We need a three-pole fused drawout air circuit breaker, 600 V, 600 A, 60 Hz, for the feeder cells of our metal-enclosed switchgear. Our customers run plants with very stiff supplies, up to 200 kA of fault current, and they want to close the breaker by hand at the cell. It has to close equally fast for a timid hand and a quick one, with no more than 250 N, and trip even if somebody hangs on to the handle. When one fuse blows, all three poles must open and stay locked out until it's replaced. Overload protection, adjustable from half to full load, must work with no outside supply. Every unit gets 2,200 V for a minute.

It goes into our existing indoor cell, so these are fixed. Stabs are 50.8 wide and 12.7 thick at 88.9 pitch, in two rows 177.8 apart. The lower (load) noses sit 11 mm behind the cell's rear wall, the upper (line) ones 169. You supply the stabs and their frames too, with tails for 50 mm busbar and two M12 bolts. The rails are 6 thick, 340 between centres, with notches 9 wide at 0, 55 and 85 for the three positions. The earth blade is 6 thick, and there are four control contacts at 20 pitch.

Packed with the fixed parts stowed round it, keep it within 820 x 420 x 560 mm and 70 kg. We'll build 400 a year. It's a middle-priced product: cost matters, but not ahead of safety. We're a switchgear shop, mostly sheet metal and machining. We have no injection moulding, and this volume won't pay for such tools. Fitters build each breaker by hand with ordinary tools.

The designer's answer:

**What 200 kA does to the layout**

Open contacts in air can't break 200 kA at this size, so the fuses take the heavy faults and the contacts take the rest. I estimate that a fuse of about 800 A lets through a peak of 80 kA. The contacts must stay shut through that peak, which sets most of the forces here.

The fuses could go in front of the contacts or behind the panel. My fuse is 151 between bolts. In front, that length adds to contacts, mechanism and handle: 729 + 151 = 880, over the 820 limit. The upper stabs lie 158 further back than the lower ones, so the upper pole needs a conductor there anyway. The fuses fill that step.

A flanged 4 mm steel panel carries the three poles. A welded carriage with rollers and mechanism bolts on in front, and the fuse tray behind. Steel closed round one phase would heat up, so 10 mm slots join the panel's windows across the phases. For the same reason the hinge brackets and the pins through the contact arms are stainless.

**Contacts that a fault presses shut**

Each pole has three copper contacts side by side, 12.7 x 10 each. The eye round the pivot pin leaves 100 mm² per contact, so 200 A gives 2 A/mm² there. The main tips are silver-nickel and open about 34 mm. Tungsten-based arcing tips touch 4 mm before them and part last.

At 80 kA I estimate 800 N a pole trying to blow the tips apart. Plain springs could hold that, but over 2.8 mm of wipe they would cost 3 x 800 x 0.0028 = 6.7 J on every closing, on top of the rest of the stroke. I pivot each contact 50 below its tip instead and give it a longer foot, so the current loop's own force turns the tip home. By hand sums that gives about 1,100 N against the 800, and the springs only need about 120 N a pole.

The price is load on the linkage, about 10 kN through the toggle. Its drive hub carries 5 kN on each link, 21.3 from the bush: 107 N m on a 14/10 tube, or 545 MPa. Mild steel would yield, so the toggle's hubs and middle link, and the crossbar, are 42CrMo4. Quenched and tempered, that yields at about 900 MPa, but the links are welded on where the hub bends most. The welded hub's strength isn't shown yet and has to be worked out.

Above the tips, moulded chutes hold ten steel splitters each and vent upward behind the trip unit.

**Closing without trusting the hand**

A handle linked straight to the contacts is simplest, but a slow hand would then close slowly on a live fault. So the handle winds a torsion spring on its own shaft through 60°, and a latch frees it near the end. The torque runs from 7.3 to 10.7 N m, which stores 9 N m x 1.05 rad = 9.4 J. I estimate 5.2 J for closing with poor lubrication. Ratchet teeth at 15, 25, 35 and 45° keep the spring from throwing the handle back more than 15° if a hand slips.

The spring turns a crank, which lifts the knee of a three-lever toggle (34, 34 and 37 long) until a pawl props it. The toggle's far end is not fixed. It is a link held down by a tripping lever through a roller on needles. Turn that lever and the toggle collapses, whatever the handle is doing.

**One bar for every reason to trip**

The button turns the tripping lever. The overload actuator, the fuse strikers and the position catch all turn one trip bar, which is linked to that lever. Each fuse has a sprung striker held by a strain wire that melts after the silver ribbons. The striker pushes a paddle across all three fuses and stays out, so the breaker can't latch until that fuse is changed.

Three current sensors of 120 turns give 5 A at 600 A and feed the trip board. The board's circuit, not in the model yet, is to send a 24 V pulse into a 40 Ω coil (0.6 A), which releases a plunger held by a magnet. The opening crossbar pushes the plunger back. The overload dial is to run from 0.5 to 1.25 times rated current.

**Making 400 a year without injection tools**

- Steelwork is laser cut and bent. Bearings are reamed after welding, because welding moves them.
- Pole bases, chutes and links are compression moulded in BMC. They have ribs, grooves or pockets that would be slow to mill. Their walls get 0.5 to 3° of draft. Flat insulators are routed from laminate.
- Studs and bars are sawn copper, drilled and silvered. The cluster fingers are drop forged: 24 a breaker makes 9,600 a year. Their rings are gravity die cast.
- The handle is sand cast with 3° of draft. The actuator's cover is sintered nylon powder and its bobbin is turned, which avoids two injection tools.
- Bushes, needle bearing, spring pins, terminal strips, potentiometers, glands and fasteners are bought.

**Order of assembly**

The poles are built, except for their chutes, and bolted to the panel. The carriage is welded, then takes rollers, trip bar, actuator, mechanism and auxiliary switch, and bolts on in front. The crossbar slides through the three links. The fitter gauges each pole's wipe and corrects it with a hexagonal eccentric in the link, and sets the latch's bite with a screw. Lower clusters, tray, fuses, upper clusters, chutes, front plate, wiring, trip unit and front screen follow. The two stab frames are stowed round the finished breaker.

**Check against the brief**

- Size: met. 729 x 380 x 500, from handle tip to cluster fingers and over the stab stand, against 820 x 420 x 560.
- Mass: not shown yet. I estimate about 60 kg with the stab frames, against 70; the first breaker must be weighed.
- Cell: met on paper. The fingertips overlap the lower stabs by 32 and the upper by 29. The stab frames put the noses 11 and 169 behind the wall. The catch bolt is 8 in the 9 notches, and the earth jaw is set 5 open for the 6 blade. Stab tails, rails and control contacts follow the given sizes.
- Hand force: 10.7 N m at the middle of the grip, 58 from the axis, is 184 N. With friction I expect about 220 N, so under 250, to be tested.
- Speed independent of the hand: the spring alone drives the contacts. With poor lubrication the poles may briefly need 9.4 N m where the spring gives 8, so it passes that point on gathered energy. The 5.2 J also leaves out the push of a fault current on closing, which must be added before release. To be tested.
- Tripping with the handle held, and opening of all three poles with lock-out after a blown fuse: provided by the linkage, to be tested.
- Overload trip without a supply, half to full load: missed so far. Sensors, dials and actuator are provided, but the board's circuit has yet to be designed and tested. It has to feed itself from the sensors, time the overload and send the pulse. The model shows the board without these parts.
- 600 A continuous, 2,200 V and 200 kA: to be tested. The 200 kA rests on hand sums and needs a type test of breaker and fuse together.
- Cost: not costed. There are no injection tools, but seven BMC moulds and the forging and casting dies must be priced against 400 a year. The assembly needs ordinary hand tools, a press, and welding, brazing, soldering and crimping gear.

Some weak spots stay open. The arcing tips are plain sprung contacts and may lift above about 6 kA peak, so they need a stronger spring or a current loop of their own. The copper ropes to the moving contacts bend tightly, so their life needs an endurance test. The pawl has only 3 to 5 ms to swing under the knee; I still have to work out its swing, and stiffen its spring if it comes late. A trip-free stroke squeezes the closing buffer by about 5.5 of the 7.5 it has. The breaker has no enclosure of its own and relies on the cell's door. That door is open when someone works the position catch, with bare 600 V parts behind it, so an earthed screen of 2 mm sheet steel closes the carriage's front. A window lets the thumb in to the catch, and a steel hood behind the window stops it there. The nearest bare copper stands 112 behind the screen, and a test finger is 80 long. A flat screen would run 36 into the stowed line stabs; this one steps back under the shelf and clears their noses by 7. It has no roof, so it stops a slip of the hand, but not an arm put over it on purpose. It still needs a roof that lets the chutes vent.

design.py (build123d, millimetres) builds the pieces and their assembly, and ends with product, the parts list, where each made piece names the folder of its shop programs. Its other words: bodies: what moves as one, the first standing still; joins: how the copies of a body hold; joints: a tree, each at 0 in the pose drawn; holds_by: the pair that keeps a setting, or hand, or load; stops: copies that meet at the end of a range; loops: pins that close a linkage; followers: pushed along until they touch; springs: their two ends; cables: drawn only; order: each copy with the way it comes from, and how far; show: about six seconds of the product at work; stands: false if it is held, hung or bolted down; mounted: what a wall, door or bench holds; along: threaded on before the wire is fixed; bends: pressed aside as the other moves; part_of: the larger machine; yearly: how many are made in a year; spec: the ratings, loads, sizes and flows of such a product; tools: tool points with their payload; harnesses: wires and cables with their ends, holds and runs, cut to length; fills: oil, gas, sand, potting or vacuum in a vessel, not drawn. Part 1 of 7:

FILE: design.py
"""Fused drawout air circuit breaker, 3 poles, 600 V, 600 A, hand closed; drawn open, with its cell's fixed parts stowed round it."""
import math

from build123d import *

# x runs from the handle to the finger clusters; x = 0 is the panel's front face, y = 0 the middle pole.


# ---------------------------------------------------------------- Linkage sums, on points (x, z)
def rel(point, origin):
    return (point[0] - origin[0], point[1] - origin[1])


def polar(radius, degrees, origin=(0, 0)):
    return (origin[0] + radius * math.cos(math.radians(degrees)), origin[1] + radius * math.sin(math.radians(degrees)))


def bearing(origin, point):
    return math.degrees(math.atan2(point[1] - origin[1], point[0] - origin[0]))


def swung(point, degrees, pivot=(0, 0)):
    """A point of a lever, given from its pivot, after a turn about +y."""
    return polar(math.hypot(*point), bearing((0, 0), point) - degrees, pivot)


def elbow(a, to_a, b, to_b, hand):
    """Where two links from a and b meet; hand 1 is left of the line from a to b."""
    span = math.dist(a, b)
    return polar(to_a, bearing(a, b) + hand * math.degrees(math.acos((to_a**2 + span**2 - to_b**2) / (2 * to_a * span))), a)


def rocker_swing(pivot, pin, driver, driver_moved, hand):
    """The turn about +y of a rocker whose link is moved from driver to driver_moved."""
    return bearing(pivot, pin) - bearing(pivot, elbow(pivot, math.dist(pivot, pin), driver_moved, math.dist(pin, driver), hand))


# ---------------------------------------------------------------- Sizes
SIDES = (-1, 1)
PITCH = 88.9
POLES = (-PITCH, 0, PITCH)
PLATE, SHEET, THIN = 4, 3, 1.5
PLAY, TIGHT, BRAZE_GAP, GLUE_GAP = 0.06, 0.03, 0.1, 0.1  # on the diameter of running, pressed, brazed and bonded seats

# Panel and carriage
HALF_W, PANEL_H, PANEL_FLANGE, PANEL_PLAY = 159, 500, 25, 0.8  # the roller bars pass its flanges with this play
SHELF_Z, SHELF_FRONT, SHELF_REAR, SHELF_LIP = 184, -268, -125, 43
FRAME_BOLT_Y, FRAME_BOLT_LOW, FRAME_BOLT_HIGH = 142, (80, 106), (212, 236)
LIFT_Z, LIFT_H, LIFT_BOLT_Y, LIFT_BOLT_Z = 462, 76, 136, (-20, 20)
LIFT_OUT, LIFT_FOOT, SLING_EYE = 68, 39, [(-42, z, 11) for z in (-12, 12)]
BAR_X, BAR_Z, BAR_H, BAR_T = (-256, 33), 160.5, 31, 6
BAR_FACE = HALF_W + BAR_T
ROLLER_X, ROLLER_Z, TREAD_D, ROLLER_D, ROLLER_W, AXLE_D = (-178, 11), 158, 30, 38, 15, 12
LEVERING_PIN, LEVERING_SEAT_D, AXLE_SEAT_D, ROLLER_FLANGE, HOOK_X, RAIL_HOOK_W = (-248, 166), 8, 10, 3.5, -131, 34
EARTH_Y, EARTH_Z, EARTH_BOLT_Z, EARTH_PIN_X, EARTH_DOWEL_X, EARTH_SPRING_L, EARTH_THREAD_L = -136, 37, 21, 55, 22, 22, 14
EARTH_W, EARTH_KNEE, EARTH_HEEL, EARTH_GAP = 28, (78, -PLATE / 2), 15, 5
HARNESS_HOLE, CONTROL_HOLE, GROMMET_D, GLAND_D, GLAND_H = (-248, -99), (140, 160), 16, 16, 25
CABLE_D, CONTROL_CLIP_X, CONTROL_CLIP_Z, PANEL_CLIP_Y = 10, (-160, -75), 150, 56
RATED_AMPS, SENSOR_AMPS, PULSE_AMPS, CONTROL_AMPS = 600, 6.25, 0.6, 10  # a sensor gives most at the highest overload pickup, 1.25 x
WRAP, UNIT_LOOP, FRONT_DROP, ACTUATOR_BRANCH = "white spiral", (-228, 128, 336), (-264, -124, 285), (-259, -118, 240)
EARTH_BEND, UNDER_SHELF, PANEL_LOOP = (-258, 60, 318), ((-225, -108, 128), (-226, 122, 128)), (57, 112, 160)
SWITCH_BENDS = ((-112, 106, 238), (-113, 124, 245), (-126, 133, 247)), ((-111, 110, 237), (-113, 132, 247))  # of the two rear wires
SENSOR_BRANCH_X, SENSOR_DROP_X, COMMON_ASIDE, TIED_R = -182, -128, 12, 3.3
TIE_BAR, TIE_BAR_D, TIE_BAR_L = (-150, 118), 8, 2 * (HALF_W - PLATE)
TIE_Y = [k * PITCH / 2 for k in range(-2, 3)]
ON_TIE_BAR = TIE_BAR[1] + TIE_BAR_D / 2 + TIED_R
SIDE_Z, SIDE_FLANGE, FLANGE_GAP, SIDE_HOLES, SIDE_ACCESS = (66, 250), 26, (148, 173), ((-86, 186), (-62, 186)), (-24, 130)
SPARE_HOLE_Z, SLOT_W, SLOT_OFFSET = (258, 291), 10, 7
SCREEN_T, SCREEN_GAP, SCREEN_W, SCREEN_Z, SCREEN_BACK = 2, 10, 316, (10, 110, 440), -236  # the gap leaves room for the trip harness
SCREEN_FACE, SCREEN_SCREWS = SHELF_FRONT - SCREEN_GAP - SCREEN_T, [(s * y, 160) for s in SIDES for y in (110, 146)]
CATCH_WINDOW, HOOD_Z = (106, 148, 243, 277), (251, 279)

# Poles
STUD_W, STUD_T, STUD_EDGE, UPPER_Z = 38.1, 12.7, 2, 286
LOWER_Z = UPPER_Z - 177.8
STUD_BOLT, COLLAR_OFFSET, COLLAR_W, COLLAR_H, COLLAR_OUT, COLLAR_FLOOR, ARCH_R = 38, 20, 63, 78, 18, 2, 12
COLLAR_BOSS_D, COLLAR_BOSS_Y = 6, 28  # round pads in the collars' side walls, where the ejectors push
COLLAR_Z = (UPPER_Z + COLLAR_OFFSET, LOWER_Z - COLLAR_OFFSET)
STUD_BOLT_Z = (UPPER_Z + STUD_BOLT, LOWER_Z - STUD_BOLT)
BASE_W, BASE_DEPTH, BASE_Z, BASE_FLOOR, BASE_WALL, POLE_BOLT_Z = 85, 54, (29, 376), 12, 3.5, (360, 39)
HEAD_T, HEAD_H, EAR_OUT, EAR_TOP, EAR_BEVEL, EAR_GAP = 10, 40, 22.5, 27, 4, 10.4
LOWER_HEAD_T, HEAD_GROOVE, ROCKER_T = 12.7, 8, 10
INSERT = {3: (4, 5.5), 5: (6.4, 8)}  # outside and length, by thread
MOULDED_INSERT, INSERT_RIM = {5: (8, 8), 8: (14, 13)}, 3  # the same for those that are moulded in; a waist lies between their two rims
POLE_BOSS_W, POLE_BOSS_X, HEAD_POCKET = 28, -18, 7.5
ARM_PIVOT, ARM_LEAN, WIPE = (-43, 152), 14.5, 1.2  # the arm runs on by WIPE after the main tips touch
ARM_W, ARM_WEB, ARM_REAR, ARM_PIN, LINK_W = 38.4, -25, 11, (-23, 126), 31.75
CONTACT_W, CONTACT_Y = 10, (-10.7, 0, 10.7)  # three contacts side by side share the current of a pole
CONTACT_PIVOT, CONTACT_PIN_D, CONTACT_BOSS_R, CONTACT_WAIST_Z = (0, 84), 10, 10, (42, 120)
CONTACT_SWING, CONTACT_SLOT_W, CONTACT_FOOT_R, TAIL_ROOT, TIP_CROWN = -5, 7.2, 9, (-3, -1.5), 0.4
ECCENTRIC_FLATS, ECCENTRIC_THROW, ECCENTRIC_TURN, LINK_EYE_D = 12, 1.5, 15, 21
LINK_BOSS_D, LINK_RIB_X = 35, [22.5 + 7 * k for k in range(4)]
HINGE_W, HINGE_H, HINGE_SCREW_Y, PIN_WAY_D = 45, 26, (-10, 10), 7
HINGE_RIM, HINGE_RIM_X, GUIDE_X, GUIDE_Z, GUIDE_T, GUIDE_PLAY = 6, -32, -53, (205, 221), 8, 0.3
TIP_T, MAIN_TIP_Z, ARC_TIP_Z, HORN_T, HORN_SCREW_Z = 3, UPPER_Z - ARM_PIVOT[1], 191, 6, (150, 164)
STUD_NOSE = ARM_PIVOT[0] + STUD_T / 2 + 2 * TIP_T
ARC_PIVOT, ARC_LEAD, ARC_BACK = (-29, 304), 4, 2  # the arcing tips touch ARC_LEAD before the main tips
ARC_FACE = (ARM_PIVOT[0] - STUD_T / 2 + 2 * TIP_T - ARC_LEAD, ARM_PIVOT[1] + ARC_TIP_Z)
BRAID_D, BRAID_ROOT, BRAID_Y, BRAID_Z = 3, (-32, 316), 17, 330  # the braids that bridge its pin
ARC_SPRING_L = -BASE_FLOOR + 3 - ARC_PIVOT[0] - ARC_BACK
CONTACT_SPRING, CONTACT_SPRING_L, SPRING_POCKET_D, SPRING_BAR, SPRING_BAR_POCKET = (STUD_T / 2 - 3, 28), 20, 8.2, 15, 2
OPENING_FLOOR, OPENING_SPRING_D, OPENING_SPIGOT_D = -6, 16, 12
OPENING_SEAT = (ARM_REAR + SHEET + 1, 70)
OPENING_END = swung(OPENING_SEAT, -ARM_LEAN, ARM_PIVOT)  # this spring lies level, and square to both seats when the pole is closed
OPENING_SPRING_L = round(OPENING_FLOOR - OPENING_END[0] - OPENING_SPRING_D / 2 * math.tan(math.radians(ARM_LEAN)), 1)
SENSOR_X, SENSOR_Z, SENSOR_SIZE, CORE_W = -73, 33, (48, 78, 46), 36
SENSOR_EAR, SENSOR_WIRE, SENSOR_GROOVE_W, WINDING_GAP_Y = 12, 1.4, 2, 30
SENSOR_TERMINALS = [(s * (SENSOR_SIZE[1] - SENSOR_EAR) / 2, 37) for s in SIDES]  # 10 through air and 16 along the face from the pole's copper
WINDING_T, WINDING_OUT = 3.2, 1.8  # two layers in the core's window and on its ends, one round its outside
LOOP_W, LOOP_T, LOOP_BEND, LOOP_BOLT_Y, LOOP_TOP_Z, SPACER_L = 40, 10, 13, (-10, 10), 90, 26
SENSOR_GAP, SENSOR_PAD_T = 2, 3  # between the sensor and the shunt terminal, so that the joint's bolts clamp copper only
SPACER_TOP = SENSOR_SIZE[2] / 2 + SENSOR_GAP
SPACER_X, SENSOR_PIN_X = SENSOR_X - SENSOR_SIZE[0] / 2 - SPACER_L / 2, SENSOR_X + SENSOR_SIZE[0] / 2 + 2.1
SHUNT_D, SHUNT_X, SHUNT_SOCKET, SHUNT_SEAT, CONTACT_TAIL, TAIL_LEAN = 9, -71, 10, 6, 20, 36  # the tails point the ropes at their terminal
SHUNT_BOW = (SHUNT_X - 5, 92)  # slack in the ropes, which the contacts take up as they close
CHUTE_X, CHUTE_Z, CHUTE_W, CHUTE_BORE = (-136, -20), (242, 446), 76, 52
CHUTE_SCREW_Y, CHUTE_SCREW_Z, CHUTE_SCREW_L, VENT_SCREW_X = (-32.5, 32.5), 348, 120, -78
SPLITTER_X, SPLITTER_Z, SPLITTER_W, SPLITTER_T = [VENT_SCREW_X + 9 * (k - 4.5) for k in range(10)], 338, 56, 2
SPLITTER_PIP_Y, CHUTE_FOOT_H, CHUTE_SEAT_H, CHUTE_SCREW_SEAT, CHUTE_SCREW_ROOM = 23.5, 106, 12, 0.5, 11
CHUTE_BOSS, CHUTE_BOSS_X = 16, -24.5  # the bosses reach into the chute, so that the heads of its screws stand clear for a spanner
CHUTE_STEP = rel((CHUTE_BOSS_X, CHUTE_SCREW_Z + CHUTE_BOSS / 2 + 0.5), (CHUTE_X[1], CHUTE_Z[1]))
BARRIER_Y, BARRIER_Z, BARRIER_FRONT, BARRIER_NOSE = (-PITCH / 2, PITCH / 2), (10, 260), -84, -162
BARRIER_TAB_Z, BARRIER_TAB_H, BARRIER_PIN_X = (48, 226), 20, PLATE + 1.5

# Fuses and clusters
FUSE_X, FUSE_L, FUSE_D, FUSE_BORE, FUSE_END, FUSE_RIM = 78.5, 88, 63.5, 54, 12, 1.5  # the barrel's rims stand over its ends
FUSE_BOLT_X, STUD_END, FILL_PLUG_Z, FUSE_PIN_D, FUSE_PIN_ANGLES = 30, 66, 19, 5, (130, 220)
BLADE_SEAT, STRAIN_WIRE_D, STRAIN_HOLE_D, STRAIN_WAY_D = 3, 0.5, 1.5, 4
RIBBON_Z, RIBBON_W, RIBBON_T, RIBBON_SEAT, RIBBON_SLIT = (-9, -4, 1, 6, 11), 36, 0.25, 2, 0.4
NECK_PITCH, NECK_COUNT, NECK_HOLE_D = (11, 5.9), (5, 6), 5.3
STRIKER_Z, STRIKER_TRAVEL, STRIKER_COLLAR, BARREL_X, BARREL_L = -18, 8, 8.5, 4, 30
SAND_SEAL_D, SAND_SEAL_T = 6, 2
TRAY_W, TRAY_Z, SUPPORT_X, SUPPORT_T, SUPPORT_PAD, SUPPORT_BOLT_Z = 244, 188, 173, 16, 60, 202
SUPPORT_TOP, TRAY_H, TRAY_SHOULDER = UPPER_Z - STUD_T / 2, 60, 18
CLUSTER_X, RING_T, RING_W, RING_H, RING_WINDOW, CLUSTER_THREAD_L = (223, 68), 16, 42, 48, (9, 18.5), 13
RING_BORE, RING_RECESS = 8.5, 1  # the ring floats on its screw, so that the fingers follow a stab 3 out of line
FINGER_W, FINGER_Y, FINGER_PARTING, LEAF_T, LEAF_NEST = 10, 7, 13, 0.8, 0.93
YOKE_PIVOT, YOKE_W, YOKE_TOP, YOKE_PIN, YOKE_STOP_Z = (56, 209), 17, 25, (51, 175), 14
YOKE_Y = TRAY_W / 2 + 0.5
PADDLE_T, PADDLE_H, PADDLE_SCREW_Y = 16, 42, (-60, 60)
FUSE_LINK_Y, LINK_WAY, LINK_WAY_Z = -136, (7, 24), 185
SECONDARY_X, SECONDARY_Y, SECONDARY_SCREWS = 55, (-30, -10, 10, 30), ((-33, -20), (-33, 20))
STRIP_SCREW_X, STRIP_SEAT, SECONDARY_H, SECONDARY_FOOT = -16, 8, 14, 5

# Mechanism
MECH_W, MECH_TOP, MECH_REAR, MECH_FEET = 80, 293, -128, [(x, y) for x in (-250, -144) for y in (-54, 54)]
CHEEK_STEP, CHEEK_WINDOW, CHEEK_SIGHT = (86, 28), ((12, 34), (32, 34), (22, 52)), (-234, 248)
HUB_D, HUB_L, HUB_PIN_Y, COLLAR_D, COLLAR_L = 12, MECH_W - 2 * SHEET - 0.6, 16, 27, 12
MECH_DOWELS = [(-236, y) for y in (-54, 54)]  # they locate the mechanism on the shelf, and take the poles' thrust
CROSSBAR, CROSSBAR_D, CROSSBAR_Y, LEVER_PIVOT, DRIVE_PIN, CHEEK_Y = (-156, 271), 16, (-135, 110), (-140, 200), (-165.5, 226), 34
LINK_PIN = swung(ARM_PIN, -ARM_LEAN, ARM_PIVOT)
LEVER_SWING = rocker_swing(LEVER_PIVOT, CROSSBAR, LINK_PIN, swung(ARM_PIN, WIPE, ARM_PIVOT), 1)
CROSSBAR_CLOSED = swung(rel(CROSSBAR, LEVER_PIVOT), LEVER_SWING, LEVER_PIVOT)
LATCH_PIVOT, TRIPPING_PIVOT, FLAG_PIVOT, PAWL_PIVOT = (-255, 244), (-209, 261), (-251, 265), (-174, 195)
TOGGLE_L, TOGGLE_KINK, MIDDLE_LINK_T, LATCH_HUB_D, DRIVE_HUB_D = 34, -12, 8, 13, 14  # sized for the 10 kN that a fault puts on the toggle
TOGGLE_Y = (MIDDLE_LINK_T + PLATE) / 2 + 0.2
TOGGLE_GRIP, DRIVE_HUB_L = 2 * TOGGLE_Y + PLATE + 0.4, 2 * CHEEK_Y - PLATE - 1
TOGGLE_BUSH, TRIPPING_BUSH = (8, 10, 8), (8, 10, 5.5, 15)  # PTFE-lined bushes ISO 3547: bore, outside, length and flange
LATCH_ROLLER_D, NEEDLE_BORE, NEEDLE_D, NEEDLE_L = 12, 5, 9, 9  # on a drawn cup needle bearing HK0509
NEEDLE, NEEDLE_COUNT, NEEDLE_WALL = 1.5, 10, 0.5
LATCH_PIN = polar(TOGGLE_L, 0, LATCH_PIVOT)
RESET_GAP = 0.5  # lets the tripping lever fall back over the latch roller
LATCH_REACH = math.dist(TRIPPING_PIVOT, LATCH_PIN) - LATCH_ROLLER_D / 2 - RESET_GAP
KNEE_CLOSED = polar(TOGGLE_L, TOGGLE_KINK, LATCH_PIN)
PAWL_REACH = math.dist(PAWL_PIVOT, KNEE_CLOSED) - 4
DRIVE_LINK_L = round(math.dist(KNEE_CLOSED, swung(rel(DRIVE_PIN, LEVER_PIVOT), LEVER_SWING, LEVER_PIVOT)), 1)
KNEE = elbow(LATCH_PIN, TOGGLE_L, DRIVE_PIN, DRIVE_LINK_L, -1)
SHAFT_Z, SHAFT_D, HANDLE_SWING, HANDLE_X, HANDLE_L, HANDLE_PIN_X = 222, 14, 60, (-458, -383.5), 102, -400
HANDLE_D, HANDLE_BORE_L, HANDLE_DRAFT = 26, 45, 3
CRANK_X, CRANK_T, CRANK_R, CRANK_REST, LIFT_PIN_D = -228, 8, 23.5, -48, 10  # it lifts the knee 1.8 over the pawl
LIFT_PIN = polar(CRANK_R, CRANK_REST, (0, SHAFT_Z))
SLEEVE_D, SLEEVE_X, SLEEVE_END, SLEEVE_SLOT, SHAFT_END = 20, -361.5, -354.5, 5.1, -320
HANDLE_STOP_X, HANDLE_STOP_D, HANDLE_STOP_L = -381, 5, 24
BUFFER_T, BUFFER_W, BUFFER_BAR, FLAG_WAY = 10, 30, 16, (10, 6)
BUFFER_X, BUFFER_Z = CROSSBAR[0] - LINK_BOSS_D / 2 - BUFFER_T, CROSSBAR[1] + 0.2
BUSH_D, BUSH_L, BUSH_FLANGE = 16, 12, (22, 1)  # wrapped flanged bush ISO 3547
CRANK_STOP, RESET_ANCHOR, LATCH_STOP = (CRANK_X, 194), (-253, 195), (-236, 233)
CRANK_NOSE_R, ANVIL_T, LIFT_PIN_UP = LIFT_PIN[1] - CRANK_STOP[1] - 3, 12, polar(CRANK_R, CRANK_REST + HANDLE_SWING, (0, SHAFT_Z))
CLOSING_BUFFER_W, CLOSING_BUFFER_T, BUFFER_SEAT_Y, BUFFER_FOOT_T = CRANK_T + ANVIL_T, 18, (12, 25, MECH_W / 2 - SHEET), 10
CLOSING_BUFFER = (CRANK_X + ANVIL_T / 2, 23, round(LIFT_PIN_UP[1] + CRANK_NOSE_R + CLOSING_BUFFER_T, 1))  # the middle of its top
RESET_PEG, PAWL_PEG, PAWL_Y, TRIPPING_Y, BUTTON_CRANK_Y = polar(14, 0, LATCH_PIVOT), (-181, 211), -14, -13, -27
BITE_SCREW, BITE_SCREW_L, BITE_BLOCK_X = (-7.5, -15), 20, (-19, -13)  # from the tripping shaft
RETURN_STUD, RETURN_STUD_L, RETURN_STUD_TAIL, SLEEVE_PEG_X, SLEEVE_PEG_ANGLE, SLEEVE_PEG_REACH = (-365, 291), 13, 7, -370, 155, 20.5
PEG_D, PEG_TAIL, PEG_RIVET, PEG_END, HOOK_D, HOOK_W = 6, 4, 5.6, 4, 4, 2  # spring pegs and the grooves for their hooks
LONG_REACH, SHORT_REACH, KNURL_L = 15, 2.7, 8  # from a lever's face to the groove of its peg
RESET_SPRING_Y, PAWL_SPRING_Y = TOGGLE_Y + PLATE / 2 + LONG_REACH, PAWL_Y - PLATE / 2 - LONG_REACH
FRONT_X, FRONT_W, FRONT_Z, FRONT_DEPTH, FRONT_BEND = -380, 184, (104, 336), 14, 12
BOX_W, BOX_Z, BOX_T, BOX_TAB_T, BOX_SCREWS = 56, (188, 317), 2, 5, [(y, z) for y in (-18, 18) for z in (212, 238)]
MARK_X, MARK_Z, MARK_W = (-57, -27), (20, 104), 1
FACE_W, FACE_Z, FACE_SCREW_Z, WINDOW = 58, (181, 322), (196, 309), (-14, 14, 286, 300)
BUTTON_W, BUTTON_H, BUTTON_Z, BUTTON_OUT, BUTTON_TRAVEL, STEM_Z, STEM_Y = 37, 26, 262, 18, 6, 254.5, -14
BUTTON_EDGE, BUTTON_STEP = 1.5, (-3, 7)
BUTTON_NOSE, BUTTON_NOSE_D, BUTTON_SCREW_Y = polar(19, -90, TRIPPING_PIVOT), 9, (-8, 8)
FLAG_X, FLAG_Y, FLAG_Z, FLAG_SWING, FLAG_T, FLAG_LEVER_T = -371, 22, 299, -6.5, 1, 2
FLAG_SLOT = bearing(CROSSBAR, swung(rel(CROSSBAR_CLOSED, FLAG_PIVOT), -FLAG_SWING, FLAG_PIVOT))
FLAG_DWELL = polar(5, bearing(LEVER_PIVOT, CROSSBAR) + 90, CROSSBAR)  # the end of the slot, along the crossbar's way into the buffer

# Spring operator, round the handle shaft in the box; its points are (y, z) from that shaft
END_FLOAT, CAM_T, WHEEL_T, SPIGOT_L, ARBOR_D = 0.2, 6, 10, 12, 31
CAM_X, WHEEL_X = SLEEVE_END + END_FLOAT + CAM_T / 2, SHELF_FRONT + SHEET + BUSH_FLANGE[1] - BUSH_L - END_FLOAT - WHEEL_T / 2
COIL_WIRE, COIL_EDGE, COIL_R, COIL_PITCH, COIL_TURNS, COIL_PRELOAD = 4, 0.5, 19, 4.3, 11, 130  # square wire: 7.3 N m at rest, 10.7 N m and 1110 MPa fully wound
LEG_BEND, LEG_L, LEG_HOLE, LEG_EYE, LEG_ANGLES = 8, 8.5, 5.5, 5.7, (60, 30)
LEG_LEAD, (CAM_LEG, WHEEL_LEG) = bearing((0, 0), (COIL_R, LEG_BEND)), [polar(math.hypot(COIL_R, LEG_BEND), angle) for angle in LEG_ANGLES]
COIL_ANGLE = 360 * COIL_TURNS + LEG_ANGLES[0] - LEG_ANGLES[1] - 2 * LEG_LEAD
COIL_L = COIL_PITCH * COIL_ANGLE / 360
CAM_R, CAM_FLATS, CAM_PLAY, LOBE_R, LOBE = 15, 17, 0.15, 5, polar(15.5, 106)
WHEEL_R, NOTCH_R, TOOTH_PLAY = 19, 16, 0.7
CLOSING_LATCH, CLOSING_LATCH_SWING, RELEASE_PRONG_L, LATCH_POCKET = (-NOTCH_R - PLATE / 2, -22), 11, 28, (-0.5, 11)
CLOSING_LATCH_L, LATCH_SPRING_L = -CLOSING_LATCH[1], BOX_W / 2 - BOX_T + CLOSING_LATCH[0] + LATCH_POCKET[0]
HOLDING_PAWL, HOLDING_SWING, LATCH_SPINE = (-CLOSING_LATCH[0], CLOSING_LATCH[1]), -9, 3
RATCHET_ROOT, RATCHET_FIRST, RATCHET_PITCH, RATCHET_TEETH = (NOTCH_R, -7), 15, 10, 4  # where a tooth stands on the pawl; degrees of the handle
BRACKET_X, BRACKET_FOOT_W, BRACKET_SCREW = SLEEVE_END - END_FLOAT, 18, (-345.5, 5)
BRACKET_SCREWS = [(BRACKET_SCREW[0], s * BRACKET_SCREW[1]) for s in SIDES]

# Trip bar and what turns it
TRIP_BAR, TRIP_BAR_D, TRIP_SWING, TRIP_FINGER_L, TRIP_CRANK_L = (-102, 183), 10, 10, 45, 25
TRIP_BAR_FLOAT, TRIP_STUD_SEAT = 3, 10  # the right side plate alone locates the bar; the welded carriage may be this much wider or narrower
TRIP_BAR_Y = (PLATE + 0.3 - HALF_W, HALF_W - PLATE - TRIP_BAR_FLOAT)
TRIP_LINK_Y, TRIP_LEVER_PIN, TRIP_LEVER_PEG = 49, 25, 76
TRIP_FINGER_PIN, TRIP_CRANK_PIN = polar(TRIP_FINGER_L, 90, TRIP_BAR), polar(TRIP_CRANK_L, -90, TRIPPING_PIVOT)
FUSE_LINK_PIN = polar(TRIP_LEVER_PIN, 90, TRIP_BAR)
YOKE_SWING = rocker_swing(YOKE_PIVOT, YOKE_PIN, FUSE_LINK_PIN, swung((0, TRIP_LEVER_PIN), TRIP_SWING, TRIP_BAR), 1)
YOKE_STOPS = [swung((s * (YOKE_W / 2 + 6), YOKE_STOP_Z), turn, YOKE_PIVOT) for s, turn in ((1, 0), (-1, YOKE_SWING))]
BESIDE = (PLATE + SHEET) / 2 + 0.2  # from a link's middle plane to its lever's
ACTUATOR, ACTUATOR_W, ACTUATOR_L, PLUNGER_Z, PLUNGER_TRAVEL = (-155, -125, SHELF_Z), 50, 84, 28, 6
ACTUATOR_FEET, POT_L, POT_SCREW_Y, ARMATURE, PLUNGER_BORE_L = ((-91, 0), (18, 10)), 81, (-16, 16), (-60, -PLUNGER_TRAVEL), 30
PLUNGER_D, POT_BORE, BOBBIN_D, BOBBIN_CHEEK, FLUX_RING_L, COIL_LEAD_X = 17, 26, 19.2, 2, 14, -45
COVER_H, COVER_STEP, COVER_CAP, COIL_TERMINALS, COIL_TERMINAL_Z = 46, -50, -64, [(-47, y) for y in (-15, 15)], 25
MAGNET_D, MAGNET_T, POLE_PIECE_T, MAGNET_SEAT_D, WINDING_D, LEAD_SLOT_W = 20, 6, 4, 22, POT_BORE - 1, 5
RESET_PIVOT, RESET_GUARD, RESET_PIN, RESET_Y, TRIP_SPRING_PEG = (16, 12), (15, 42), (21, PLUNGER_Z), -5.5, (12, 54)
PLUNGER_PIN_L = 16
BLADE_ANGLE, BLADE_X, BLADE_Y, RESET_HUB_D = -39, (-21, 46), (-4, 14), 9
BLADE_PRESS, BLADE_ROOT, BLADE_SCREWS = 0.6, 33, [(x, sum(BLADE_Y) / 2) for x in (36.5, 42.5)]
BLADE_TOUCH = polar(CROSSBAR_D / 2 - BLADE_PRESS, BLADE_ANGLE - 90, rel(CROSSBAR, ACTUATOR[::2]))
CATCH_PIVOT, CATCH_Y, CATCH_SWING, CATCH_PAD = (-180, 200), 152, -8, (-73, 45)
BOLT_PEG, BOLT_D, BOLT_DIP, BOLT_GUIDE_D, BOLT_GUIDE_L = (76, 3), 8, 7, 12, 28
BOLT_EYE, BOLT_Y = swung(BOLT_PEG, 0, CATCH_PIVOT), BAR_FACE + BOLT_GUIDE_D / 2
BOLT_X = round((BOLT_EYE[0] + swung(BOLT_PEG, CATCH_SWING, CATCH_PIVOT)[0]) / 2, 1)
CATCH_PEG, CATCH_ANCHOR, CATCH_FEET = (-10, 27), (28, 6), [(x, -20) for x in (-2, 26)]
INTERLOCK_PEG, INTERLOCK_LEAN, INTERLOCK_Y = (55, -6), -40.5, 138

# Auxiliary switch: its origin is the middle of the rotor
AUX_SHAFT, AUX_Y, AUX_SIZE, AUX_ROOM = (-165, 210), 93, (72, 61), (46, 55.2)
AUX_TOP, AUX_LEDGE, AUX_FLOOR, AUX_SCREW_X, AUX_POLES = 30, 24, -20, 30, [11 * (k - 1.5) for k in range(4)]  # 5 mm of creepage between poles
AUX_FEET, AUX_COVER_SCREWS = [(s * AUX_SCREW_X, 0) for s in SIDES], [(s * AUX_SCREW_X, s * 25.5) for s in SIDES]
ROTOR_D, ROTOR_L, ROTOR_SEAT, ROTOR_JOURNAL, FORK_SQUARE, FORK_SEAT = 14, 54, 7, 3.5, 7, 33.5
BRIDGE_D, BRIDGE_L, WIPER_W = 4, 36, 6
AUX_TIE_X, AUX_TIE_Y, AUX_TIE_BRIDGE, TIE_HOLE_D = (-18, 18), 39, 6, 5  # on a ledge of the cover
AUX_SWING = round(bearing(AUX_SHAFT, CROSSBAR) - bearing(AUX_SHAFT, CROSSBAR_CLOSED))
BRIDGE_TURNS = (0, -AUX_SWING, 0, -AUX_SWING)  # the first and third pole are made with the breaker open, the others with it closed

# Trip unit: its origin is the lower front edge of the housing
UNIT, UNIT_D, UNIT_W, UNIT_H = (-239, -4, 315), 81, 208, 135
UNIT_FOOT_X, UNIT_FOOT_SIZE, UNIT_FOOT_T, UNIT_SCREW_Y = 41, (56, 264), 2, (-118, 118)
SADDLE_X, SADDLE_Z, SADDLE_BOLTS = (-236, -186), (279, UNIT[2] - UNIT_FOOT_T - PLATE), ((-223, 286), (-201, 286))
HARNESS_X, HARNESS_CLIP_Y, BOND_SCREW, NUT_STRIP_T = -8, (64, -80), (-256, 288.5), 6
CHASSIS_X, CHASSIS_T, BOARD_X, BOARD_T, BOARD_EDGES = 12, 2, 35.5, 1.6, (-99, 82, 7, UNIT_H - 7)
UNIT_FRONT, UNIT_NOTCH_X, UNIT_NOTCH_Z, LID_SCREW_DROP, UNIT_CORNER_HOLE = 3, 9, (47, 79), 7, (74, 9)
UNIT_POSTS = [(y, z) for y in (25, -94) for z in (13, 122)]
DIALS, DIAL_WINDOW, INDICATORS = ((6, 81), (-36, 81), (6, 39)), 14, ((-76, 72), (-76, 103))
TERMINAL_Y, TEST_BLOCK_Y, TERMINAL_PITCH, BLOCK_SCREW_Z, UNIT_GROMMET, LID_SCREW_X = 74, 42, 8.5, (11, 124), (28, 37), (25, 65)
TERMINALS = [(TERMINAL_Y, UNIT_H / 2 + TERMINAL_PITCH * (k - 5.5)) for k in range(12)]
TEST_WAYS = [(TEST_BLOCK_Y, z) for _, z in TERMINALS[1::3]]
BLOCK_L, BLOCK_T, TERMINAL_COLLAR, SOCKET_SIZE, SOCKET_Z = 124, 6, 1, (18, 22), (27, 61, 95)
DIAL_TURN, TICK_RADII, TICK_W = 300, (11.5, 17), 0.8
TICKS = [90 + DIAL_TURN * (k / 10 - 0.5) for k in range(11)]
POT_PINS, POT_LUGS, POT_SHOULDER, POT_SHAFT_END = [(x, -7.5) for x in (-2.5, 0, 2.5)], [(-4.8, 0), (4.8, 0)], 18, 25
INDICATOR_PINS, TAIL_END = [(-2, 0), (2, 0)], BOARD_X + BOARD_T + 1.5
TAIL_SLOT = (11, 104)  # the earthed chassis stands 3 clear of the terminals
TAIL_HOLE, PIN_HOLE, LUG_HOLE, POST_HOLE = 1.8, 1.1, 2.1, 4.3  # in the board

# The cell's fixed parts
RAIL_X, RAIL_Y, RAIL_T, RAIL_H = (-289, -75), 171, 2, ROLLER_Z - TREAD_D / 2
RAIL_WINDOWS, RAIL_FLANGE, RAIL_SLOT_Z = [(139, z) for z in (22, 46)], 18, [RAIL_H / 2 + 38.1 * k for k in (-1, 0, 1)]
RAIL_BOLT_D, RAIL_BOLT_Y, RAIL_HOLE_Z = 6.6, 10, (14, RAIL_H - 14)  # for M6, ISO 273
STAND_X, STAND_L, STAND_W, STAND_H, STAND_FOOT, STAND_SLOT_X = 159, 128, 290, 56, 45, (-50, -13, 24)
STAB_W, STAB_T, STAB_OUT, STAB_TAILS, LINE_STAB_Z = 50.8, 6.35, 45, (148, 130), 84
LUG_HOLE_D, LUG_HOLES = 13.5, (20, 60)  # from the tail's end; bar end 50 of DIN 43673, for M12
CLEAT_H = 12  # leaves 82 of a load stab's tail flat, for the bar's lap of 80
LEAD_IN, LEAD_IN_ANGLE = 4, 30  # on the nose of a stab
DECK, DECK_RIM, DECK_RIB_Y, DECK_ROOM, CLEAT_BOLTS = (28, 36), 42, (-9, 9), (73, 233), [(x, y) for x in (-20, 20) for y in (-15, 15)]
LINE_FEET, LOAD_FEET, FOOT_T = [(x, y) for x in (-14, 14) for y in (-136, 136)], [(x, y) for x in (-55, 55) for y in (-62, 62)], 6

# Coil springs: outer diameter, wire, active coils and free length
SPRINGS = {
    "Earth spring": (22, 2.5, 3, 31), "Arcing spring": (8, 0.8, 7, 28), "Contact spring": (8, 1.2, 9, 27), "Side spring": (8, 1.1, 7, 22),
    "Opening spring": (OPENING_SPRING_D, 1.4, 8, 55),
    "Striker spring": (7.2, 1, 13, 30.5), "Plunger spring": (8, 1.1, 14, 46.5), "Return spring": (6.5, 0.9, 48, 44), "Reset spring": (8, 1.2, 26, 33),
    "Pawl spring": (7, 0.9, 31, 29), "Trip spring": (5, 0.5, 47, 24), "Catch spring": (8, 1, 21, 22), "Latch spring": (4, 0.4, 5, 9),
}
SEATED = {"Earth spring": EARTH_SPRING_L, "Arcing spring": ARC_SPRING_L, "Contact spring": CONTACT_SPRING_L, "Side spring": CONTACT_SPRING_L,
          "Opening spring": OPENING_SPRING_L, "Striker spring": BARREL_L - STRIKER_TRAVEL - 4, "Plunger spring": PLUNGER_BORE_L, "Latch spring": LATCH_SPRING_L}

# Standard parts: across flats and heights of bolt head and nut; pan head; washer; E-clip by its shaft
HEX = {4: (7, 2.8, 3.2), 5: (8, 3.5, 4.7), 6: (10, 4, 5.2), 8: (13, 5.3, 6.8), 12: (18, 7.5, 10.8)}
LOCK_NUT_H = {6: 7, 8: 9.2}
PAN = {2.9: (5.6, 2.4), 3: (5.6, 2.4), 3.5: (6.6, 2.9), 4: (8, 3.1), 5: (9.5, 3.7), 6: (12, 4.6)}
WASHER_T, LARGE_WASHER_T, CONICAL_T, LOCK_WASHER_T, LUG_WASHER_T = 1.6, 2, 2, 2, 3
LUG_T, TOOTHED_T = 0.8, 0.4  # crimp ring terminal and toothed lock washer M3
TAG_T, TAG_EYE = 0.3, 10.5  # solder tag M3
P_CLIP_W, P_CLIP_T, P_CLIP_SCREW, GROMMET_BORE = 10, 1.2, 13, 12
SPRING_PIN = {3: (0.6, 0.6, 0.36), 4: (0.8, 0.75, 0.48), 5: (1, 1, 0.6)}  # ISO 8752: wall, taper and slot
CLIP, PIN_END = {5: (4, 9, 0.7), 6: (5, 11, 0.7), 8: (6, 12, 0.7)}, 1.5
PIN_FLOAT = 0.4  # between each clip and the bent or welded piece that its pin passes through
SHORT_GRIP, YOKE_GRIP, LATCH_GRIP, DRIVE_GRIP = PLATE + SHEET + 0.4, -FUSE_LINK_Y + SHEET / 2 - YOKE_Y + 0.2, TOGGLE_GRIP + NEEDLE_L + 0.4, 2 * CHEEK_Y + PLATE
CUT = Mode.SUBTRACT


# ---------------------------------------------------------------- Sketches and features
def outline(*points):
    """A polygon; a third number rounds that corner."""
    with BuildSketch() as sketch:
        corners = [p[:2] for p in points]
        clockwise = sum(a[0] * b[1] - a[1] * b[0] for a, b in zip(corners, corners[1:] + corners[:1])) < 0
        Polygon(*(corners[::-1] if clockwise else corners), align=None)
        for u, v, radius in (p for p in points if len(p) == 3):
            fillet(sketch.vertices().sort_by_distance((u, v, 0))[0], radius)
    return sketch.sketch


def rect(u0, u1, v0, v1, radius=0):
    return outline(*[(u, v, radius) if radius else (u, v) for u, v in ((u0, v0), (u1, v0), (u1, v1), (u0, v1))])


def discs(diameter, *centres):
    with BuildSketch() as sketch:
        with Locations(*(centres or [(0, 0)])):
            Circle(diameter / 2)
    return sketch.sketch


def windows(width, height, centres, radius=0):
    with BuildSketch() as sketch:
        with Locations(*centres):
            RectangleRounded(width, height, radius) if radius else Rectangle(width, height)
    return sketch.sketch


def lever(*eyes):
    """Round eyes (u, v, radius), each joined to the next by its tangents."""
    with BuildSketch() as sketch:
        for (*a, ra), (*b, rb) in zip(eyes, eyes[1:]):
            way, spread = bearing(a, b), math.degrees(math.acos((ra - rb) / math.dist(a, b)))
            with BuildLine():
                back = ThreePointArc(polar(ra, way + spread, a), polar(ra, way + 180, a), polar(ra, way - spread, a))
                nose = ThreePointArc(polar(rb, way - spread, b), polar(rb, way, b), polar(rb, way + spread, b))
                Line(back @ 1, nose @ 0)
                Line(nose @ 1, back @ 0)
            make_face()
    return sketch.sketch


def folded(thickness, *line, radius=None):
    """The section of bent sheet about its middle line; the inner radius is one thickness unless given."""
    ways = [bearing(a, b) for a, b in zip(line, line[1:])]
    faces = {1: [], -1: []}
    for point, before, after in zip(line, ways[:1] + ways, ways + ways[-1:]):
        turn = (after - before + 180) % 360 - 180
        for hand, face in faces.items():
            corner = polar(thickness / 2 / math.cos(math.radians(turn / 2)), before + turn / 2 + 90 * hand, point)
            face.append((*corner, (radius or thickness) + thickness * (turn * hand < 0)) if turn else corner)
    return outline(*faces[1], *faces[-1][::-1])


PLANES = {"x": Plane.YZ, "y": Plane.XZ, "z": Plane.XY}
X, Y, Z = Vector(1, 0, 0), Vector(0, 1, 0), Vector(0, 0, 1)
WAYS = {"x": X, "y": Y, "z": Z}


def pad(sketch, axis, start, end, mode=Mode.ADD, draft=0):
    """Extrudes a sketch along an axis; it lies in (y, z), (x, z) or (x, y). Draft narrows it toward the end."""
    plane = Plane(WAYS[axis] * start, PLANES[axis].x_dir, PLANES[axis].z_dir)
    faces = (plane * sketch).faces()
    way = WAYS[axis] * math.copysign(1, end - start)
    extrude([f if f.normal_at().dot(way) > 0 else -f for f in faces], abs(end - start), dir=way, taper=draft, mode=mode)


def holes(diameter, centres, axis, start=-600, end=600, draft=0):
    pad(discs(diameter, *centres), axis, start, end, CUT, draft)


def insert_holes(thread, centres, axis, start, end):
    """Cored holes that have the insert's size half way down it."""
    outside, length = INSERT[thread]
    holes(outside + length * math.tan(math.radians(0.5)), centres, axis, start, end, draft=0.5)


def turned(*steps, bore=0, axis="z", edge=0, mode=Mode.ADD):
    """Revolves steps (diameter, from, to), given in rising order; edge chamfers both ends."""
    rim = [p for d, a, b in steps for p in ((d / 2, a), (d / 2, b))]
    if edge:
        (r0, a), (r1, b) = rim[0], rim[-1]
        rim = [(r0 - edge, a), (r0, a + edge), *rim[1:-1], (r1, b - edge), (r1 - edge, b)]
    section = outline((bore / 2, steps[0][1]), *rim, (bore / 2, steps[-1][2]))
    radial = Y if axis == "x" else X
    revolve(Plane((0, 0, 0), radial, radial.cross(WAYS[axis])) * section, Axis((0, 0, 0), WAYS[axis]), mode=mode)


def other_hand():
    mirror(about=Plane.XZ, mode=Mode.REPLACE)


# ---------------------------------------------------------------- Standard parts, pins and springs
def hexagon(flats, height):
    with BuildSketch() as sketch:
        RegularPolygon(flats / 2, 6, major_radius=False)
    extrude(sketch.sketch, height)
    corner, land = flats * 0.58, flats * 0.062
    revolve(Plane.XZ * outline((0, 0), (flats / 2 - 0.01, 0), (corner, land), (corner, height - land), (flats / 2 - 0.01, height), (0, height)), Axis.Z, mode=Mode.INTERSECT)


def make_bolt(d, length):
    with BuildPart() as part:
        hexagon(*HEX[d][:2])
        turned((d, -length, 0))
    return part.part


def make_nut(d, height=None):
    with BuildPart() as part:
        hexagon(HEX[d][0], height or HEX[d][2])
        holes(d, [(0, 0)], "z")
    return part.part


def make_lock_nut(d):
    flats, _, height = HEX[d]
    with BuildPart() as part:
        hexagon(flats, height)
        revolve(Plane.XZ * outline((0, 0), (0.47 * flats, 0), (0.47 * flats, LOCK_NUT_H[d], d / 6), (0, LOCK_NUT_H[d])), Axis.Z)
        holes(d, [(0, 0)], "z")
    return part.part


def make_screw(d, length):
    head, high = PAN[d]
    with BuildPart() as part:
        revolve(Plane.XZ * outline((0, -length), (d / 2, -length), (d / 2, 0), (head / 2, 0), (head / 2, high, high * 0.55), (0, high)), Axis.Z)
        for size in ((d, d / 5), (d / 5, d)):
            pad(windows(*size, [(0, 0)]), "z", high / 2, high, CUT)
    return part.part


def make_button_screw():
    with BuildPart() as part:
        revolve(Plane.XZ * outline((0, -35), (6, -35), (6, 0), (10.5, 0), (10.5, 6.6, 5.4), (0, 6.6)), Axis.Z)
        with BuildSketch(Plane.XY.offset(6.6)):
            RegularPolygon(4, 6, major_radius=False)
        extrude(amount=-4.2, mode=CUT)
    return part.part


def make_shoulder_screw():
    """ISO 7379, 6 x 16, M5. Its origin is at the end of the shoulder."""
    with BuildPart() as part:
        turned((5, -9.5, -2.4), (3.86, -2.4, 0), (6, 0, RING_T - 2), (5.64, RING_T - 2, RING_T), (10, RING_T, RING_T + 4.5), edge=0.4)
        with BuildSketch(Plane.XY.offset(RING_T + 4.5)):
            RegularPolygon(1.5, 6, major_radius=False)
        extrude(amount=-2.4, mode=CUT)
    return part.part


def make_lock_washer():
    with BuildPart() as part:
        turned((14.8, 0, LOCK_WASHER_T), bore=8.8)
        with Locations(Location((7.4, 0, LOCK_WASHER_T / 2), (30, 0, 0))):
            Box(7.4, 0.46, 4 * LOCK_WASHER_T, mode=CUT)
    return part.part


def make_bush(bore, outside, length, flange):
    """A wrapped, PTFE-lined bush. Its origin is under the flange."""
    wall = (outside - bore) / 2
    with BuildPart() as part:
        turned((outside, wall - length, 0), (flange, 0, wall), bore=bore)
        rims = part.edges().filter_by(GeomType.CIRCLE).group_by(Axis.Z)
        chamfer(rims[0].sort_by(SortBy.RADIUS)[-1], 0.6 * math.tan(math.radians(20)), 0.6, reference=part.faces().sort_by(Axis.Z)[0])
        fillet(part.edges().filter_by(GeomType.CIRCLE).group_by(Axis.Z)[-1].sort_by(SortBy.RADIUS)[0], 0.9 * wall)
        pad(windows(0.1 + 0.008 * outside, 2 * outside, [(0, -outside)]), "z", -length, length, CUT)
    return part.part


def make_toggle_bush():
    bore, outside, length = TOGGLE_BUSH
    with BuildPart() as part:
        Cylinder(outside / 2, length, align=(Align.CENTER, Align.CENTER, Align.MIN))
        chamfer(part.edges().filter_by(GeomType.CIRCLE), 0.6, 0.6 * math.tan(math.radians(20)), reference=part.faces().filter_by(GeomType.CYLINDER)[0])
        Cylinder(bore / 2, 3 * length, mode=CUT)
        chamfer(part.edges().filter_by(GeomType.CIRCLE).group_by(SortBy.RADIUS)[0], 0.2)
        with Locations((0, -outside / 2, 0)):
            Box(0.1 + 0.008 * outside, outside, 3 * length, mode=CUT)
    return part.part

def make_needle_cup():
    with BuildPart() as part:
        Cylinder(NEEDLE_D / 2, NEEDLE_L)
        fillet(part.edges().filter_by(GeomType.CIRCLE), 0.8 * NEEDLE_WALL)
        Cylinder(NEEDLE_D / 2 - NEEDLE_WALL, NEEDLE_L - 2 * NEEDLE_WALL, mode=CUT)
        Cylinder(NEEDLE_BORE / 2 + 0.2 * NEEDLE, NEEDLE_L, mode=CUT)
    return Pos(0, 0, NEEDLE_L / 2) * part.part


def make_needle_cage():
    middle, room = (NEEDLE_BORE + NEEDLE) / 2, NEEDLE_L - 2 * NEEDLE_WALL
    with BuildPart() as part:
        Cylinder(middle + 0.25 * NEEDLE, room - 0.2)
        Cylinder(middle - 0.2 * NEEDLE, room, mode=CUT)
        with PolarLocations(middle, NEEDLE_COUNT):
            Cylinder(NEEDLE / 2 - 0.01, room - 0.4 * NEEDLE - 0.6)
    return Pos(0, 0, NEEDLE_L / 2) * part.part


def make_ring(outside, bore, length):
    """Washers, inserts, magnets, and coil springs at their fitted length."""
    with BuildPart() as part:
        turned((outside, min(length, 0), max(length, 0)), bore=bore)
    return part.part


def make_insert(d):
    outside, length = INSERT[d]
    return make_ring(outside, d, -length)


def insert_body(d, bore=0):
    """Knurled against turning; the moulding fills its waist, so that it cannot be drawn out."""
    outside, length = MOULDED_INSERT[d]
    with BuildPart() as part:
        turned((outside, -length, INSERT_RIM - length), ((outside + d) / 2, INSERT_RIM - length, -INSERT_RIM), (outside, -INSERT_RIM, 0), bore=bore)
        chamfer(part.edges().group_by(Axis.Z)[0].sort_by(SortBy.RADIUS)[-1], (outside - d) / 4)
    return part.part


def make_pole_insert():
    return insert_body(8, bore=8)


def make_small_insert():
    return insert_body(5, bore=5)


def make_spring_pin(d, length):
    wall, taper, slot = SPRING_PIN[d]
    with BuildPart() as part:
        Cylinder(d / 2, length, align=(Align.CENTER, Align.CENTER, Align.MAX))
        chamfer(part.edges().filter_by(GeomType.CIRCLE), taper, wall / 2)
        holes(d - 2 * wall, [(0, 0)], "z")
        pad(windows(slot, d, [(0, -d / 2)]), "z", 0, -length, CUT)
    return part.part


def fitted_length(spring):
    if spring in SEATED:
        return SEATED[spring]
    (_, start), (_, end), hooks = HOOKED[spring]
    return round(math.dist(start, end) - sum(hooks), 1)


def make_spring(name):
    outer, wire = SPRINGS[name][:2]
    return make_ring(outer, outer - 2 * wire, fitted_length(name))


def make_clip(shaft):
    groove, outside, thick = CLIP[shaft]
    with BuildPart() as part:
        turned((outside, 0, thick), bore=groove)
        pad(outline((0, -0.4 * groove), (outside, -0.5 * groove), (outside, 0.5 * groove), (0, 0.4 * groove)), "z", 0, thick, CUT)
    return part.part


def make_grommet(sheet):
    with BuildPart() as part:
        with Locations((0, 0, 1), (0, 0, -sheet - 1)):
            Cylinder(GROMMET_D / 2 + 2.5, 2)
        fillet(part.edges(), 0.8)
        turned((GROMMET_D, -sheet, 0))
        holes(GROMMET_BORE, [(0, 0)], "z")
        fillet(part.edges().filter_by(GeomType.CIRCLE).filter_by(lambda edge: abs(edge.radius - GROMMET_BORE / 2) < 0.01), 0.4)
    return part.part


def make_gland():
    with BuildPart() as part:
        with BuildSketch():
            RegularPolygon(9.5, 6, major_radius=False)
        extrude(amount=3.5)
        revolve(Plane.XZ * outline((0, -8), (GLAND_D / 2, -8), (GLAND_D / 2, 0), (7.6, 0), (7.6, 5.5), (10.6, 5.5), (10.6, 19), (10, 20), (7.6, GLAND_H), (0, GLAND_H)), Axis.Z)
        holes(10, [(0, 0)], "z")
    return part.part


def make_solder_tag():
    with BuildPart() as part:
        pad(discs(5.5), "z", 0, TAG_T)
        pad(lever((0, 0, 1.5), (TAG_EYE, 0, 1.5)), "z", 0, TAG_T)
        holes(3.2, [(0, 0)], "z")
        holes(1.4, [(TAG_EYE, 0)], "z")
    return part.part


def make_cable_clip():
    """Its origin is on its seat, under the cable."""
    half, middle, end = P_CLIP_W / 2, (0, CABLE_D / 2 + P_CLIP_T), P_CLIP_SCREW + P_CLIP_W / 2
    with BuildPart() as part:
        pad(discs(CABLE_D + 2 * P_CLIP_T, middle), "y", -half, half)
        pad(outline((0, -half), (end, -half, 4), (end, half, 4), (0, half)), "z", 0, 2 * P_CLIP_T)
        holes(CABLE_D, [middle], "y")
        holes(4.4, [(P_CLIP_SCREW, 0)], "z")
    return part.part


def make_set_screw(d, length):
    with BuildPart() as part:
        turned((d, -length, 0), edge=0.6)
        with BuildSketch():
            RegularPolygon(d / 4, 6, major_radius=False)
        extrude(amount=-0.39 * d, mode=CUT)
    return part.part


def make_fill_plug():
    with BuildPart() as part:
        turned((8, -8, 0), edge=0.6)
        pad(windows(1.2, 8, [(0, 0)]), "z", -2, 0, CUT)
    return part.part


def clevis_pin(d, grip):
    """A headed pin, with the groove for an E-clip at the end of its grip."""
    groove, _, thick = CLIP[d]
    neck = -grip - thick - 0.05
    with BuildPart() as part:
        turned((d - PLAY, neck - PIN_END, neck), (groove, neck, -grip), (d - PLAY, -grip, 0), (d + 3, 0, 1.5), edge=0.4)
    return part.part


def grooved_pin(d, grip, hooks=()):
    """A ground pin with an E-clip just outside each end of its grip, and grooves for spring hooks so far along it."""
    groove, _, thick = CLIP[d]
    neck = thick + 0.05
    with BuildPart() as part:
        turned((d - PLAY, -grip - PIN_FLOAT - neck - PIN_END, PIN_FLOAT + neck + PIN_END), edge=0.4)
        for start in (PIN_FLOAT, -grip - PIN_FLOAT - neck):
            turned((d, start, start + neck), bore=groove, mode=CUT)
        for along in hooks:
            hook_groove(-along)
    return part.part


def make_frame_pin():
    return grooved_pin(8, MECH_W)


def make_anchor_pin():
    return grooved_pin(6, MECH_W, [MECH_W / 2 + y for y in (PAWL_SPRING_Y, RESET_SPRING_Y)])


def make_drive_pin():
    return grooved_pin(8, DRIVE_GRIP)


def make_latch_pin():
    """The needles of the latch roller run on its thin end."""
    groove, _, thick = CLIP[NEEDLE_BORE]
    neck, race = -LATCH_GRIP - thick - 0.05, NEEDLE_BORE - 0.01
    with BuildPart() as part:
        turned((race, neck - PIN_END, neck), (groove, neck, -LATCH_GRIP), (race, -LATCH_GRIP, -TOGGLE_GRIP), (8 - PLAY, -TOGGLE_GRIP, 0), (11, 0, 1.5), edge=0.4)
    return part.part


def make_hinge_pin():
    return grooved_pin(6, HINGE_W)


def make_pole_pin():
    return grooved_pin(6, ARM_W)


def make_contact_pin():
    """Its thick end is pressed into one cheek of the arm. Stainless, so that it closes no magnetic ring."""
    with BuildPart() as part:
        turned((CONTACT_PIN_D - PLAY, -ARM_W, -SHEET), (CONTACT_PIN_D + TIGHT, -SHEET, 0), edge=0.2)
    return part.part


def make_short_pin():
    return clevis_pin(6, SHORT_GRIP)


def make_yoke_pin():
    return clevis_pin(6, YOKE_GRIP)


def make_actuator_pin():
    return grooved_pin(6, ACTUATOR_W)


def pivot_stud(journal, seat):
    with BuildPart() as part:
        turned((5 + TIGHT, -journal - seat, -journal), (7 - PLAY, -journal, 0), (10, 0, 2), edge=0.4)
    return part.part


def make_trip_bar_stud():
    return pivot_stud(PLATE + 0.5, TRIP_STUD_SEAT)


def make_floating_stud():
    """It has no head, and slides in the left side plate."""
    with BuildPart() as part:
        turned((5 + TIGHT, -TRIP_STUD_SEAT, 0), (7 - PLAY, 0, PLATE + 2 * TRIP_BAR_FLOAT), edge=0.4)
    return part.part


def make_yoke_stud():
    return pivot_stud(SHEET + 0.7, SHEET + 0.5)


def hook_groove(middle):
    turned((PEG_D + 1, middle - HOOK_W / 2, middle + HOOK_W / 2), bore=HOOK_D, mode=CUT)


def riveted_peg(grip, reach):
    """Its shoulder stands on a lever, and its tail is riveted flush into the countersink behind."""
    tail, body, sink, end = PEG_TAIL / 2, PEG_D / 2, (PEG_RIVET - PEG_TAIL) / 2, reach + PEG_END
    with BuildPart() as part:
        revolve(Plane.XZ * outline((0, -grip), (tail + sink, -grip), (tail, sink - grip), (tail, 0), (body, 0), (body, end - 0.4), (body - 0.4, end), (0, end)), Axis.Z)
        hook_groove(reach)
    return part.part


def peg_holes(centres, face, back):
    """Holes for riveted pegs that stand on y = face, countersunk at y = back."""
    with Locations(*[Plane((x, back, z), z_dir=(0, back - face, 0)) for x, z in centres]):
        CounterSinkHole(PEG_TAIL / 2, PEG_RIVET / 2, abs(back - face), 90)


def make_spring_peg():
    """Takes a spring's hook; on the catch lever, one also lifts the bolt and one the trip finger."""
    return riveted_peg(PLATE, LONG_REACH)


def make_bracket_peg():
    return riveted_peg(SHEET, LONG_REACH - BESIDE + (PLATE - SHEET) / 2)


def make_short_peg():
    return riveted_peg(PLATE, SHORT_REACH)


def make_actuator_peg():
    return riveted_peg(SHEET, SHORT_REACH)
